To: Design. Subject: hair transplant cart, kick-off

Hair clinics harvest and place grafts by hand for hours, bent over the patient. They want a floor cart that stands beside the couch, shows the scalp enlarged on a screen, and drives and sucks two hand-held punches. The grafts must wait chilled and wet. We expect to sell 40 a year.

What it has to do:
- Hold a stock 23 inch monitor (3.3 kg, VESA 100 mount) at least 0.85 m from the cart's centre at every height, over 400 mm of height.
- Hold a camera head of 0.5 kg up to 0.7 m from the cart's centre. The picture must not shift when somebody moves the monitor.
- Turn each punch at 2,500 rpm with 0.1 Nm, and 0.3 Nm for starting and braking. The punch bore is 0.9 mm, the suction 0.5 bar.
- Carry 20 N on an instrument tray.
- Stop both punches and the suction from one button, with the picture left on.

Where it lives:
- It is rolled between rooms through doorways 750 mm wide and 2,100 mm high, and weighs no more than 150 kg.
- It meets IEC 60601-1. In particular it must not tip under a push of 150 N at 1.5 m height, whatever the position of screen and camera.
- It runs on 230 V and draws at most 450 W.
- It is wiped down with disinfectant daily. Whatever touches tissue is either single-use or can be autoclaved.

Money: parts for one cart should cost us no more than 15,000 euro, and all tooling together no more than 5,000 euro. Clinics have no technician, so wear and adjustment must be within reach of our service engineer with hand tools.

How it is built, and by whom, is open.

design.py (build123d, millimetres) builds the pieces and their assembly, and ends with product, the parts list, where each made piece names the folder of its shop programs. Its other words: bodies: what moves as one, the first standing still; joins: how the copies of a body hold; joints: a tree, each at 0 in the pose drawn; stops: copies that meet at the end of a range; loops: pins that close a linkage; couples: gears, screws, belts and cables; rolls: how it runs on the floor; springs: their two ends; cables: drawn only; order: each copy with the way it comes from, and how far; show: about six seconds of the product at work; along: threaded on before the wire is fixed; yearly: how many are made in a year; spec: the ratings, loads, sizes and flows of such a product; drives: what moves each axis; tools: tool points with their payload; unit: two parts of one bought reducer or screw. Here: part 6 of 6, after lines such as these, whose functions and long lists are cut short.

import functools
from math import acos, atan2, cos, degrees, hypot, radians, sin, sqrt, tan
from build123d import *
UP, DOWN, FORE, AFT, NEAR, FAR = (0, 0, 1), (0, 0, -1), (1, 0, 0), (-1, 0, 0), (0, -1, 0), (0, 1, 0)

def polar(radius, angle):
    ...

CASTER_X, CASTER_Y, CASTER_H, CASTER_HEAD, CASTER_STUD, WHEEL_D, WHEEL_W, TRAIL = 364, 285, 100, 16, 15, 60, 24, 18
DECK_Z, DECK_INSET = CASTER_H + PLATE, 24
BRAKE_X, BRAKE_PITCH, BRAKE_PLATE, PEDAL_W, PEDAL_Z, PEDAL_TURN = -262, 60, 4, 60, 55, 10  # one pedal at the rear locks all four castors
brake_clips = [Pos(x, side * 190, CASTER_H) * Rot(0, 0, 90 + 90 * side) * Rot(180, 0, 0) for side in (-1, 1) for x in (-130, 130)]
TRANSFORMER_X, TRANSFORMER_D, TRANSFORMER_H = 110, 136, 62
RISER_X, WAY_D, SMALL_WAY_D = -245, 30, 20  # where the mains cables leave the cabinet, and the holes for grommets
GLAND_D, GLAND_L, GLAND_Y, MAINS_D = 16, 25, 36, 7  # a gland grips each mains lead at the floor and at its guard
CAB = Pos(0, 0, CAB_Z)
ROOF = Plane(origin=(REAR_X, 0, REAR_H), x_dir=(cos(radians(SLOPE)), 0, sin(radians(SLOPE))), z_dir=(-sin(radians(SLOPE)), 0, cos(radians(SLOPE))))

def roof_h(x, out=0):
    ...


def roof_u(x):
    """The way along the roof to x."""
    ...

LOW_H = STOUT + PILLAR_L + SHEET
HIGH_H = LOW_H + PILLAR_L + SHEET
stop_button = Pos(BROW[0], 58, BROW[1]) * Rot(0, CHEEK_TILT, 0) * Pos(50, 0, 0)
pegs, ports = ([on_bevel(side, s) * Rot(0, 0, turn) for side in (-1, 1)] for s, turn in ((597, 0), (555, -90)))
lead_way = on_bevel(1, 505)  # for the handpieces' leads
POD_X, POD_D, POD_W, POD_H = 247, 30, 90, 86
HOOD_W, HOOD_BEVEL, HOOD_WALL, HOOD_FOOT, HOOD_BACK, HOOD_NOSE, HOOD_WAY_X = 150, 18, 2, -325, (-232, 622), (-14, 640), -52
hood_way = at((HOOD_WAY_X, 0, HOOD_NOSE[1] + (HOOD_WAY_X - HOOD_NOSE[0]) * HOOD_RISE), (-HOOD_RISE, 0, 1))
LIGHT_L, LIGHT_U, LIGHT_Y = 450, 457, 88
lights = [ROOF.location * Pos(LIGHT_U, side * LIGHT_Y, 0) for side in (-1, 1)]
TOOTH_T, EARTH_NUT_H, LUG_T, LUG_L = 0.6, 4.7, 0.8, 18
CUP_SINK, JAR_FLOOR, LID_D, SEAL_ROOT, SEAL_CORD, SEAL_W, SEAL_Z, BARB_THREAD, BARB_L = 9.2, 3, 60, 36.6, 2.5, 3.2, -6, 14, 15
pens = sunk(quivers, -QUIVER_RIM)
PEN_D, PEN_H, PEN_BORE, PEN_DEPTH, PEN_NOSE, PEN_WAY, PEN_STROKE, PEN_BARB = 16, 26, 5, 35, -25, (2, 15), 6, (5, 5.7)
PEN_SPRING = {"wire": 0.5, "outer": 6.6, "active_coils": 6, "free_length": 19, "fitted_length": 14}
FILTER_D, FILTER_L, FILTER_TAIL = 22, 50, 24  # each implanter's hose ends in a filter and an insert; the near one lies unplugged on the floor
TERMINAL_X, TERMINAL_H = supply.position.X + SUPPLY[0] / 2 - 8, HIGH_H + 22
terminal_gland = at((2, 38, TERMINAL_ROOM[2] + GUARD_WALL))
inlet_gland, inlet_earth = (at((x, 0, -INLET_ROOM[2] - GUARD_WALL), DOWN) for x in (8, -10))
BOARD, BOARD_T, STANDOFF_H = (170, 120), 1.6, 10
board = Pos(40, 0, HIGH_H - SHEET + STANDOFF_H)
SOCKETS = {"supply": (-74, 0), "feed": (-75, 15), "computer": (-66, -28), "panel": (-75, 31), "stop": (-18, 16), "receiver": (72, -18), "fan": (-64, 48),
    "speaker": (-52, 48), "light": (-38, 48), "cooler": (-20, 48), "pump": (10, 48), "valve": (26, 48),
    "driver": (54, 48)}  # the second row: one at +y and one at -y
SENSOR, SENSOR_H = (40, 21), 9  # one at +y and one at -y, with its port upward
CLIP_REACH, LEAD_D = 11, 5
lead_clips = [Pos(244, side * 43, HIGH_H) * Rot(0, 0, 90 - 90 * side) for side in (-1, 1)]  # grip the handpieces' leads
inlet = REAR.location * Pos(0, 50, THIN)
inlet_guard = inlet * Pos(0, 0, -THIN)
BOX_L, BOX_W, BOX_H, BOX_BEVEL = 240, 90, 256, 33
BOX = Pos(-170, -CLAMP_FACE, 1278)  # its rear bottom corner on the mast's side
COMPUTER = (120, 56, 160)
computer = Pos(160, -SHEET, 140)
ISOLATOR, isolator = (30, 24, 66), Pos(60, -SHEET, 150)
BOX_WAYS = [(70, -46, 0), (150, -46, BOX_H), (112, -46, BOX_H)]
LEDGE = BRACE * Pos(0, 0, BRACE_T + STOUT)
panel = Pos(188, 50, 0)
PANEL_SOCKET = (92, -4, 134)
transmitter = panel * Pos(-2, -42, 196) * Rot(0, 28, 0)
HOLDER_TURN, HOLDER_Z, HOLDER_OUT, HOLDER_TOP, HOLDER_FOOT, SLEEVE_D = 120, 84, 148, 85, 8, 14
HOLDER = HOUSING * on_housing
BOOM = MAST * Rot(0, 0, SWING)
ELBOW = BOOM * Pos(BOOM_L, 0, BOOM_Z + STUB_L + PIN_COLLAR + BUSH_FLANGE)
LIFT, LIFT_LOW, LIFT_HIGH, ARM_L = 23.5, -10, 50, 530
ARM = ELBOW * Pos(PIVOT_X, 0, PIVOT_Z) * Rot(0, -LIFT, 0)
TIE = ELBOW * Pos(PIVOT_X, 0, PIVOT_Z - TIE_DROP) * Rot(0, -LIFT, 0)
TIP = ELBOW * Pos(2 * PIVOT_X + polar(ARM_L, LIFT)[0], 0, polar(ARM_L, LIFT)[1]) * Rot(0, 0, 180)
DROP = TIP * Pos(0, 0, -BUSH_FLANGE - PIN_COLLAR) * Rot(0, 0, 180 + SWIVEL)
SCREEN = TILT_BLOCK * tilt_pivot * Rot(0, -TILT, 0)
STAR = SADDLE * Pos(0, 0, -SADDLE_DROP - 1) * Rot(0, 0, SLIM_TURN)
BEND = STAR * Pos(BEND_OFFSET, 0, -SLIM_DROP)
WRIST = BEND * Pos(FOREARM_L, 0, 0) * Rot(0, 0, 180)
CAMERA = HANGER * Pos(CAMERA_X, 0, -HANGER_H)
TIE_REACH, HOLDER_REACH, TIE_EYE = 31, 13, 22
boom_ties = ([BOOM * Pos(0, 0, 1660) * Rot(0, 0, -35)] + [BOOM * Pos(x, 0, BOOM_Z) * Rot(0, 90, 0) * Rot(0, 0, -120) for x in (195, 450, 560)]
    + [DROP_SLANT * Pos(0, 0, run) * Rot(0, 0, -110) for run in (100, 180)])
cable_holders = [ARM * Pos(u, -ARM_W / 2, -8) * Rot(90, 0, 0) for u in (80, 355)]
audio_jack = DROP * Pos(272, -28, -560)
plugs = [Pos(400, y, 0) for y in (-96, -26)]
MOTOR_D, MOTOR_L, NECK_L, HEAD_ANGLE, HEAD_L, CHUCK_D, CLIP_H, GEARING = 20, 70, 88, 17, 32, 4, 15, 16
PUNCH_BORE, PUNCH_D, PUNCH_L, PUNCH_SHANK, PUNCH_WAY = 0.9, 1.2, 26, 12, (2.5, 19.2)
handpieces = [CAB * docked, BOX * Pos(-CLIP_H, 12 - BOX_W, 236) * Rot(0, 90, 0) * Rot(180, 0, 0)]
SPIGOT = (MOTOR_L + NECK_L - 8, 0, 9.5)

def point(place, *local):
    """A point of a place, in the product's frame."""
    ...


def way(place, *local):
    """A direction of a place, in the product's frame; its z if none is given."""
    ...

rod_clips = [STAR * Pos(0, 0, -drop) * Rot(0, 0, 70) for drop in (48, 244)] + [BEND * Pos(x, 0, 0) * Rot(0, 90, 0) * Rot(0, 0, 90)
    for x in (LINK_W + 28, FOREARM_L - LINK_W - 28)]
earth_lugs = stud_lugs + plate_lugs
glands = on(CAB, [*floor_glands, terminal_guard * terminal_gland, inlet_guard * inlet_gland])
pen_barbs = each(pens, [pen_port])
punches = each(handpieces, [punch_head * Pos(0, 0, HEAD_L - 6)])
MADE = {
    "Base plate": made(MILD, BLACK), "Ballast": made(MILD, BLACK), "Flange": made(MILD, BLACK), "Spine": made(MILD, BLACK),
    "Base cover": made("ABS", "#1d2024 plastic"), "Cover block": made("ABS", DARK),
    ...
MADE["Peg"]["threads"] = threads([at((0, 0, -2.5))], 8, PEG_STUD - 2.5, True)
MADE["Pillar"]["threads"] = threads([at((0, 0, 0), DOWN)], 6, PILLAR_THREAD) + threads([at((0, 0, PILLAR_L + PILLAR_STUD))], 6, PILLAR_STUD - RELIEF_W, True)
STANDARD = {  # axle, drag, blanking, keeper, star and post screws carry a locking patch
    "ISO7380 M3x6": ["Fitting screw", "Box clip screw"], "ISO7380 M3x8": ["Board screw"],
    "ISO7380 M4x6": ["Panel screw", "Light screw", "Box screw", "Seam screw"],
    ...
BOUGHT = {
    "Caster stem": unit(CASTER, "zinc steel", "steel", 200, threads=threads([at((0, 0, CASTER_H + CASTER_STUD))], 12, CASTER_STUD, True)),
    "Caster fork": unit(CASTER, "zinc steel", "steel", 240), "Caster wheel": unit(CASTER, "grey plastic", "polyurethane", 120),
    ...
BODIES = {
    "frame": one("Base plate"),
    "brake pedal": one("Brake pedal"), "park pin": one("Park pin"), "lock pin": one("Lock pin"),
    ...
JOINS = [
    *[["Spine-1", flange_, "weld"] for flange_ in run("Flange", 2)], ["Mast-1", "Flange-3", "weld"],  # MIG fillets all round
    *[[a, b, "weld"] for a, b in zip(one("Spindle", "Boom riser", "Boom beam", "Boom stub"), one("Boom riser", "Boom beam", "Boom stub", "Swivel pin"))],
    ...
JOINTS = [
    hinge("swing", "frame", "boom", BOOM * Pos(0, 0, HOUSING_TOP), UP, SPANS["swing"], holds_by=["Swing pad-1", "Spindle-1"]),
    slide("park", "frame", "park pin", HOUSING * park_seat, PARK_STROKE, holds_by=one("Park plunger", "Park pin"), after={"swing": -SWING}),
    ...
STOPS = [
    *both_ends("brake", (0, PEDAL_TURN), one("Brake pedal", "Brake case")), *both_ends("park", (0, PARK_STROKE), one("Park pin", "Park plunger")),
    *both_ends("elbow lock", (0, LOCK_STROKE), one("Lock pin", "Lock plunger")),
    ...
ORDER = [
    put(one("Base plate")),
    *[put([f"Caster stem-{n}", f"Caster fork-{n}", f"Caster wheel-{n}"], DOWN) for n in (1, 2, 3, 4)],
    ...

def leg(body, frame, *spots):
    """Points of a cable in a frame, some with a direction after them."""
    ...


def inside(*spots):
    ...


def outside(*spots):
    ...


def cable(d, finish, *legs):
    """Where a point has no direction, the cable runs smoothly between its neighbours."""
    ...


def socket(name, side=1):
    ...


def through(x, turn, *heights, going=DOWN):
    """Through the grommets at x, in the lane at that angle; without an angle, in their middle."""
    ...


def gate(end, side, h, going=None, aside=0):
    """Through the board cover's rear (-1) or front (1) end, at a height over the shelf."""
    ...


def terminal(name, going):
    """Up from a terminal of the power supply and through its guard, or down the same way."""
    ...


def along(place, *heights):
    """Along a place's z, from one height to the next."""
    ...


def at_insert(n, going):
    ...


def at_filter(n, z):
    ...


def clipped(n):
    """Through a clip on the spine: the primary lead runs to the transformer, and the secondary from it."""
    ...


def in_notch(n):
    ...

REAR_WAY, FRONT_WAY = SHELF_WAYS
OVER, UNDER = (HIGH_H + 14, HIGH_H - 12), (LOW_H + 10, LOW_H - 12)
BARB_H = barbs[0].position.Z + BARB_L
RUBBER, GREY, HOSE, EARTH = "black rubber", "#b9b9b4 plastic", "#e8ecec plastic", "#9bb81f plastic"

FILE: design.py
def channel_cables(n, s):
    """Leads and hoses of channel n, on side s."""
    to_rear = lambda h: gate(-1, s, h) + inside((-124, s * 38, HIGH_H + h + 8))
    light, port_ = CAB * lights[n - 1], CAB * ports[n - 1]
    return [
        cable(4, RUBBER, socket("pump", s), inside((24, s * 44, 402)), to_rear(44), through(REAR_WAY, s * 98, *OVER, *UNDER),
            inside((-205, s * 14, 134), (-350, s * 14, 134), (-394, s * 42, 108), (-400, s * 50, 75, DOWN))),
        cable(3, RUBBER, socket("fan", s), to_rear(34), through(REAR_WAY, s * 140, *OVER), inside((-205, s * 15, 305), (-465, s * 15, 295, AFT))),
        cable(4, RUBBER, socket("speaker", s), to_rear(39), through(REAR_WAY, s * 56, *OVER, *UNDER),
            inside((-200, s * 8, 124), (-400, s * 12, 122), (-468, s * 48, 122, AFT))),
        cable(3, RUBBER, socket("valve", s), inside((88, s * 44, 394)), gate(1, s, 38), inside((160, s * 26, 396)), through(FRONT_WAY, s * 135, *OVER),
            inside((135, s * 10, 262), (52, s * 14, 216), (24, s * 52, 204), (-4, s * 68, 200, AFT))),
        cable(4, RUBBER, socket("cooler", s), inside((46, s * 54, 399)), gate(1, s, 43), inside((164, s * 28, 400)), through(FRONT_WAY, s * 80, *OVER),
            inside((160, s * 40, 240), (116, s * 58, 205, AFT))),
        cable(4, RUBBER, socket("light", s), inside((32, s * 58, 404)), gate(1, s, 49), inside((176, s * 62, 460), (196, s * 84, 620)),
            leg("frame", light, (LIGHT_L / 2 + 22, 0, -16), (LIGHT_L / 2, 0, -4.5, AFT))),
        cable(5, RUBBER, socket("driver", s), inside((110, s * 48, 390, FORE)), gate(1, s, 21, (1, 0, -0.4)), inside((162, s * 54, 371, FORE))),
        cable(7, HOSE, at_insert(n - 1, FORE), inside((26, s * 63, 276, (-0.1, 0, -1)), (-8, s * 68, 236, AFT), (-32, s * 68, 236, AFT), (-130, s * 62, 210),
                (-210, s * 58, 200, AFT))),
        cable(4, HOSE, leg("frame", CAB * board, (SENSOR[0], s * SENSOR[1], BOARD_T + SENSOR_H, UP)), inside((48, s * 26, 404)), to_rear(49),
            through(REAR_WAY, s * 17, *OVER), inside((-176, s * 30, 306), (-228, s * 54, 296), (-250, s * 58, LOW_H + 68, DOWN))),
        cable(7, HOSE, inside((-290, s * 58, 200, AFT), (-317, s * 51, 172, DOWN), (-317, s * 50, 124, DOWN))),
        cable(7, HOSE, inside((-220, s * 58, 230, FORE), (-120, s * 92, 268), (60, s * 104, 272), (250, s * 104, 296), (335, s * 70, 450), (366, s * 62, 526)),
            leg("frame", port_, (0, 0, -22, UP))),
    ]


def brake_cables(s):
    """Bowden cables from the pedal to the rear and the front castor of side s."""
    head = lambda end: outside((end * (CASTER_X - 18), s * (CASTER_Y - 10), CASTER_H - CASTER_HEAD / 2, (end * 0.87, s * 0.5, 0)))
    held = [leg("frame", clip, (0, CLIP_REACH, LEAD_D / 2 + 1, (-s, 0, 0))) for clip in brake_clips if clip.position.Y * s > 0]
    return [cable(5, RUBBER, outside((BRAKE_X - 8, s * 18, 84, (0, s, 0)), (-280, s * 200, 90)), head(-1)),
        cable(5, RUBBER, outside((BRAKE_X + 8, s * 18, 84, (0, s, 0)), (-236, s * 160, 88)), *held, head(1))]


def bundle(k):
    """Along the boom, in the ties; k is -1 or 1 for the two thick cables, and 0 for the thin one outside them."""
    tied = lambda n: leg("boom", boom_ties[n], (TIE_REACH + 7 * (k == 0) - 2, 5 * k, 0, UP))
    lane = 5 * k
    return (leg("frame", BOX, (150 + lane, -46 + 7 * (k == 0), 220, UP), (150 + lane, -46 + 7 * (k == 0), BOX_H + 4, UP))
        + outside((-12 + lane, -110, 1592), (-38 + lane, -68, 1618)) + tied(0) + leg("boom", BOOM, (50 - lane, -22, 1710), (112 - lane, -32, 1742 + lane))
        + tied(1) + leg("boom", BOOM, (310, -26, 1767 + lane)) + tied(2) + tied(3))


def to_monitor(k):
    """The bows at elbow and tip are the slack for their whole swing."""
    held = lambda n: leg("lift arm", cable_holders[n], (0, 4.5 * k, HOLDER_REACH, FORE))
    tied = lambda n: leg("drop tube", boom_ties[n], (TIE_REACH - 2, 5 * k, 0, UP))
    lane = 5 * k
    return (bundle(k) + leg("elbow", ELBOW, (-30 - lane, -72, -38 + lane), (36 - lane, -94, -16 + lane), (72 - lane, -58, 42 + lane)) + held(0)
        + leg("lift arm", ARM, (200, -26, 8 + lane), (290, -26, 9 + lane)) + held(1) + leg("tip", TIP, (96, 54, 16 + lane), (2, 88, -18 + lane))
        + tied(4) + tied(5))


def spiral_wrap(body, tie, length):
    """Round the bundle, from one cable tie to the next."""
    quarters = [(*polar(TIE_EYE / 2, 90 * n), 3 * n, (*polar(1, 90 * n + 90), 0.17)) for n in range(2, length // 3 - 1)]
    return cable(2, RUBBER, leg(body, tie * Pos(TIE_REACH + 1, 0, 0), *quarters))


def coil(x, z, radius, turns):
    """Spare lead, coiled behind the cable bin."""
    return leg("frame", LEDGE * panel, *[(x + polar(radius + n, 90 * n)[0], -48 - 0.6 * n, z + polar(1.4 * radius, 90 * n)[1]) for n in range(4 * turns + 1)])


def bight(y):
    """The spare length of the docked handpiece's lead or hose hangs along the far side and over its peg, from which it is lifted off."""
    return (inside((200, y, 84), (150, y, 44), (126, y, 110), (246, y, 340), (386, y - 2, 546)) + leg("frame", CAB * pegs[1], (0, 8, y - 134, AFT))
        + inside((480, y - 62, 550), (488, y - 140, 556)))


def over_the_roof(lane):
    """The second handpiece's lead or hose, as parked: it lies loose on the roof, and runs from there through the cradle and the arch."""
    return (inside((414 + lane, 137, 612), (396 + lane, 137, 738), (366, 128 + lane, 772), (326, 104 + lane, 756))
        + leg("frame", CAB * ROOF.location, *[(roof_u(x), 84 + lane, 6, AFT) for x in (260, 100)]) + inside((0, 90 + lane, 616), (-130, 112 + lane, 720))
        + leg("frame", HOLDER, (HOLDER_OUT, -lane, -12, UP)) + ARCH)


def gripped(n):
    return leg("frame", CAB * lead_clips[n], (0, CLIP_REACH, LEAD_D / 2 + 1, AFT if n == 0 else FORE))


def on_lug(n, going):
    return leg("frame", earth_lugs[n], (LUG_L, 0, 2.2, going))


ARCH = leg("frame", HOLDER, (HOLDER_OUT, 0, HOLDER_TOP, UP)) + outside((-179, 128, 1784), (-177, 124, 1892), (-171, 100, 1945), (-164, 55, 1955),
    (-156, -20, 1903), (-164, -85, 1805), (-183, -125, 1636))
up_the_hood = lambda dx, y: inside(*[(HOOD_WAY_X + dx, y, h, UP) for h in (roof_h(HOOD_WAY_X) - 8, hood_way.position.Z + 3)])
out_of_console = lambda x: leg("frame", CAB * lead_way, (x, 0, -14, UP), (x, 0, 3, UP))
CABLES = [
    # mains
    cable(7, RUBBER, leg("frame", CAB * inlet, (-9, 0, 46, UP)),
        outside((-576, 34, 606), (-500, 64, 470), (-366, 16, 330), (-312, -72, 240), (-278, -122, 206), (-180, -146, 199), (-40, -165, 202), (170, -168, 197),
            (300, -150, 182), (346, -118, 120), (356, -104, 40)), leg("frame", plugs[0], (-28, 0, 11, FORE))),
    cable(MAINS_D, RUBBER, along(glands[3], -23, GLAND_L), inside((-300, -10, 58, FORE), (-262, -27, 56)), along(glands[0], GLAND_L, -10),
        outside((-238, -42, 330), (-176, -58, 222)), clipped(0), outside((20, -46, 214), (70, -24, DECK_Z + TRANSFORMER_H, DOWN))),
    cable(MAINS_D, GREY, outside((70, 24, DECK_Z + TRANSFORMER_H, UP), (20, 46, 214)), clipped(1), outside((-176, 58, 222), (-238, 42, 330)),
        along(glands[1], -10, GLAND_L), inside((-200, 16, 84)), through(REAR_WAY, None, *UNDER[::-1], *OVER[::-1], going=UP),
        inside((-160, 0, 442, UP), (-178, 19, 469, (-1, 1, 0))), along(glands[2], GLAND_L, TERMINAL_H - HIGH_H - terminal_gland.position.Z)),
    cable(3, EARTH, along(CAB * inlet_guard * inlet_earth, -23, 0), inside((-404, 9, 34, DOWN), (-418, 7, 16), (-434, 14, 12)), on_lug(0, AFT)),
    cable(3, EARTH, on_lug(1, FORE), inside((-468, 88, 20), (-476, 94, 40)), on_lug(4, AFT)),
    cable(3, EARTH, on_lug(2, FORE), inside((-432, -10, 10), (-400, -3, 10), (-290, 0, 30)), through(RISER_X, 180, 14, -16),
        outside((-250, 10, 320), (-180, 66, 170), (-40, 62, 176), (8, 30, 140)), on_lug(7, AFT)),
    cable(3, EARTH, on_lug(8, FORE), outside((-229, -18, 140), (-248, -62, 210), (-274, -91, 310)), on_lug(5, AFT)),
    cable(3, EARTH, on_lug(9, FORE), outside((-226, 16, 140), (-214, 70, 200), (-150, 88, 150), (-96, 92, 230)), on_lug(6, AFT)),  # with slack to set the cover aside
    cable(3, EARTH, on_lug(3, FORE), inside((-455, -8, 14), (-400, 2, 22), (-320, 6, 80), (-210, 0, 104)),
        through(REAR_WAY, 180, *UNDER[::-1], *OVER[::-1], going=UP), inside((-169, 3, 420), (-180, 11, 434)), terminal("earth", DOWN)),
    cable(6, RUBBER, leg("frame", LEDGE * panel, (-108, -42, 30, NEAR), (-102, -116, 22), (-30, -142, 6)),
        outside((290, -40, 1404), (380, -74, 1402), (442, -92, 1358), (486, -92, 1252), (464, -90, 1133), (430, -68, 1002), (412, -50, 907), (382, -44, 791),
            (338, -34, 651), (330, -10, 569), (372, 18, 452), (342, 30, 325), (338, 28, 224), (342, 0, 149), (344, -18, 60)),
        leg("frame", plugs[1], (-28, 0, 11, FORE))),

    # 24 V and signals
    *[cable(3.5, colour, terminal(name, UP), inside((-172, y - 42, 436), (-100, y - 38, 386), (-76, y - 12, 373)), gate(-1, 0, 15, FORE, y),
            leg("frame", CAB * board, (SOCKETS["supply"][0] - 5, y, BOARD_T + 5, FORE)))
        for name, y, colour in (("plus", -2.5, "red plastic"), ("minus", 2.5, "black plastic"))],
    *[cable(5, RUBBER, start, up_the_hood(0.8 * dx, -7.5), outside((-60 + dx, -36, 1260), (-84 + dx, -78, 1258)),
            leg("frame", BOX, (BOX_WAYS[0][0] + dx, -46, 0, UP), (BOX_WAYS[0][0] + dx + 10, -42, 26), (120 + dx, -34, 60, UP)))
        for dx, start in ((-5, socket("feed") + gate(-1, 0, 44) + inside((-75, -4, 422))), (5, socket("computer") + gate(-1, -1, 28) + inside((-78, -38, 420))))],
    cable(3, RUBBER, leg("frame", BOX, (208, -30, 60, DOWN), (206, -26, 22), (190, -24, 10, AFT))),  # box fan
    cable(4, GREY, socket("panel"), gate(-1, 1, 29), inside((-78, 38, 420)), up_the_hood(0, 8.5), outside((-20, 30, 1290), (120, 48, 1350), (250, 70, 1385)),
        leg("frame", LEDGE * panel, (176, -34, 30), (172, -32, 96), (122, -28, 130), (*PANEL_SOCKET, FAR))),
    cable(4, RUBBER, socket("stop"), inside((50, 10, 402)), gate(1, 0, 48), inside((200, 20, 460), (320, 56, 650)), leg("frame", CAB * stop_button, (0, 0, -42, UP))),
    cable(3, GREY, socket("receiver"), gate(1, 0, 38), through(FRONT_WAY, 0, *OVER, *UNDER),
        inside((225, 0, 70), (POD_X, 0, 8, DOWN), (POD_X - 5, 0, -17))),
    cable(2, GREY, inside((POD_X - 3, 0, -67), (POD_X, 0, -78, DOWN), (POD_X, 0, -POD_H - 2, DOWN)),
        outside((258, 24, 500), (262, 66, 425), (262, 108, 318))),  # the receiver's aerial
    *[lead for n, s in ((1, -1), (2, 1)) for lead in channel_cables(n, s)],
    # handpieces and implanters
    cable(5, RUBBER, inside((218, -54, 371, FORE)), gripped(0), inside((290, -44, 384), (350, 50, 484)), out_of_console(-3),
        inside((416, 142, 476), (370, 144, 448), (286, 146, 260)), bight(141), leg("frame", handpieces[0], (-16, 0, 0, FORE))),
    cable(7, HOSE, inside((90, -58, BARB_H, UP), (124, -58, 334), (240, -30, 300), (286, 60, 216)), in_notch(1), inside((254, 154, 180)), bight(148),
        leg("frame", handpieces[0], (-16, 6, 10), (40, 0, 14), (110, 0, 13), (*SPIGOT, FORE))),
    cable(5, RUBBER, inside((218, 54, 371, FORE)), gripped(1), inside((290, 54, 388), (350, 62, 484)), out_of_console(3), inside((416, 144, 520)), over_the_roof(3.5),
        leg("frame", handpieces[1], (-16, 0, 0, FORE))),
    cable(7, HOSE, inside((90, 58, BARB_H, UP), (124, 58, 334), (240, 50, 300), (288, 80, 232)), in_notch(-1), inside((290, 146, 266), (358, 138, 460)),
        over_the_roof(-2.5), leg("frame", handpieces[1], (-16, 0, 11), (40, 0, 14), (110, 0, 13), (*SPIGOT, FORE))),
    cable(SLEEVE_D, "#1c2430 rubber", leg("frame", HOLDER, (HOLDER_OUT, 0, -12, UP)), ARCH, leg("frame", handpieces[1], (-16, 0, 3, FORE))),  # their slit sleeve
    cable(7, HOSE, leg("frame", CAB * pen_barbs[1], (0, 0, BARB_L, UP)), inside((276, 70, 204)), in_notch(0),
        inside((254, 170, 194), (170, 158, 60), (116, 156, 30), (98, 156, 104), (236, 156, 340)), at_filter(1, 0)),
    cable(7, HOSE, leg("frame", CAB * pen_barbs[0], (0, 0, BARB_L, UP)), inside((280, -45, 160), (230, -60, 84)),
        inside(*[(105 + polar(85, -90 * n)[0], polar(85, -90 * n)[1], 66 - 2 * n) for n in range(1, 10)], (34, -76, 42)),
        at_filter(0, 0)),  # lies coiled until it is plugged into the near port
    *[cable(7, HOSE, at_filter(n, FILTER_L), at_insert(n + 2, AFT)) for n in (0, 1)],
    *brake_cables(-1), *brake_cables(1),
    # boom: video and supply to the monitor, USB to the camera
    cable(9, RUBBER, to_monitor(1), leg("drop tube", DROP, (236, -26, -262), (240, -20, -340)),
        leg("monitor", SCREEN, (4, 70, -96), (-16, 30, -126), (-42, -10, -110), (-42, -20, -70, UP))),
    cable(8, RUBBER, to_monitor(-1), leg("drop tube", DROP, (150, -44, -226), (146, -44, -280), (196, -40, -345)),
        leg("monitor", SCREEN, (2, 40, -108), (-14, -40, -132), (-42, -100, -112), (-42, -110, -70, UP))),
    cable(4, RUBBER, bundle(0), leg("boom", BOOM, (606, -44, 1726), (626, -32, 1684)),
        leg("upper rod", STAR, (38, -12, -18), (30, 22, -26), (-4, 24, -30), (-18, 0, -33)),
        *[leg("upper rod", clip, (-9, 0, 0, DOWN)) for clip in rod_clips[:2]], leg("upper rod", BEND, (-14, -24, 18)),
        *[leg("fore rod", clip, (-9, 0, 0, UP)) for clip in rod_clips[2:]], leg("wrist", WRIST, (0, 24, 12), (-44, 20, 2)),
        leg("camera", CAMERA, (10, -22, 26), (20, -6, 0, DOWN))),
    cable(4, RUBBER, leg("lift arm", cable_holders[1], (0, 0, HOLDER_REACH + 7, FORE)), leg("lift arm", ARM, (390, -34, -50)),
        leg("tip", TIP, (100, 34, -90), (40, 34, -124)), leg("drop tube", boom_ties[4], (TIE_REACH + 5, 0, 0, UP)),
        leg("drop tube", DROP, (190, -36, -260), (250, -28, -400), (266, -28, -470)), leg("drop tube", audio_jack, (0, 0, 0, DOWN))),  # a spare audio lead
    spiral_wrap("boom", boom_ties[2], 110), spiral_wrap("drop tube", boom_ties[4], 80),
    # touch panel: unshielded Ethernet from the computer through the isolator, USB to the glasses transmitter
    cable(5, GREY, leg("frame", BOX * computer, (-COMPUTER[0] / 2, -30, -52, AFT)), leg("frame", BOX * isolator, (0, -ISOLATOR[1] / 2, -ISOLATOR[2] / 2, UP))),
    cable(5, RUBBER, leg("frame", BOX * isolator, (0, -ISOLATOR[1] / 2, ISOLATOR[2] / 2, UP)),
        leg("frame", BOX, (84, -28, 222), (*BOX_WAYS[2], UP), (122, -42, 304), (164, -28, 314)), outside((44, -58, 1568), (54, -24, 1588)),
        leg("frame", LEDGE * panel, (-130, -70, 208), (-92, -68, 222), (-70, -42, 212, FAR))),
    cable(4, "white plastic", leg("frame", LEDGE * transmitter, (0, -9, 28, UP)), leg("frame", LEDGE * panel, (56, -46, 200), (62, -48, 130), (22, -50, 60)),
        coil(-76, 124, 52, 3), leg("frame", LEDGE * panel, (20, -56, 196), (68, -4, 202, FAR))),
]

product = {
    "name": "Hair transplant robotic system",
    "yearly": 40,
    "pieces": {
        **{name: {"folder": name.lower().replace(" ", "_"), **piece} for name, piece in MADE.items()},
        **{name: {"bought": size} for size, names in STANDARD.items() for name in names},
        **BOUGHT,
    },
    "bodies": BODIES,
    "joins": JOINS,
    "joints": JOINTS,
    "stops": STOPS,
    "loops": [
        {"between": ["tie", "tip"], "at": point(TIE, ARM_L, 0, 0), "axis": way(TIE, *NEAR)},
        {"between": ["gas rod", "elbow"], "at": point(TIE), "axis": way(TIE, *NEAR)},
    ],
    "couples": [{"follows": f"rotor {n}", "drive": f"punch {n}", "ratio": GEARING, "between": [f"Contra-angle input-{n}", f"Contra-angle spindle-{n}"],
            "unit": True} for n in (1, 2)],
    # the peak only starts and brakes the rotor: while the punch cuts, its driver keeps to the rated torque
    "drives": [{"joint": f"punch {n}", "by": [f"Micromotor-{n}", f"Micromotor rotor-{n}"], "rated": 0.1, "peak": 0.3, "speed": 2500 * 6} for n in (1, 2)],
    "tools": [{"on": "Camera-1", "at": point(CAMERA, 0, 0, -30), "payload_kg": 0.5}],
    "rolls": {"along": list(FORE), "wheels": [[f"wheel {n}", f"Caster wheel-{n}"] for n in (1, 2, 3, 4)]},
    "springs": [{"copy": f"Plunger spring-{n}", "from": ["frame", point(CAB * place, 0, 0, PEN_H)],
            "to": [f"plunger {n}", point(CAB * place, 0, 0, PEN_H + PEN_SPRING["fitted_length"])]} for n, place in enumerate(pens, 1)],
    "cables": CABLES,
    "order": ORDER,
    "show": [
        {"move": {"swing": -35, "elbow": 45, "lift": -25, "swivel": -30, "tilt": -18}, "seconds": 1.5},
        {"move": {"camera swivel": -25, "bend": -50, "wrist": 50, "head.tilt": 15}, "seconds": 1.3},
        {"light": True, "seconds": 0.3},
        {"move": {"punch 1": 1440, "punch 2": 1440, "camera swivel": 10, "head.turn": 30}, "seconds": 1.5, "steady": True},
        {"move": {"swing": 0, "elbow": 0, "lift": 10, "swivel": 0, "tilt": 0, "camera swivel": 0, "bend": 0, "wrist": 0, "head.tilt": 0, "head.turn": 0},
            "seconds": 1.5},
    ],
    "spec": {
        "grams": 145000,
        "volts": 230,
        "watts": 450,
        "flows": [{"of": "air", "bar": 0.5, "in": point(place, 0, 0, PUNCH_L - 0.5), "out": point(place, 0, 0, 0.5), "bore": PUNCH_BORE} for place in punches],
        "mates": [["Monitor plate-1", "VESA 100"]],
        "loads": [{"on": "Camera-1", "newtons": 5}, {"on": "Tray-1", "newtons": 20}],
    },
}
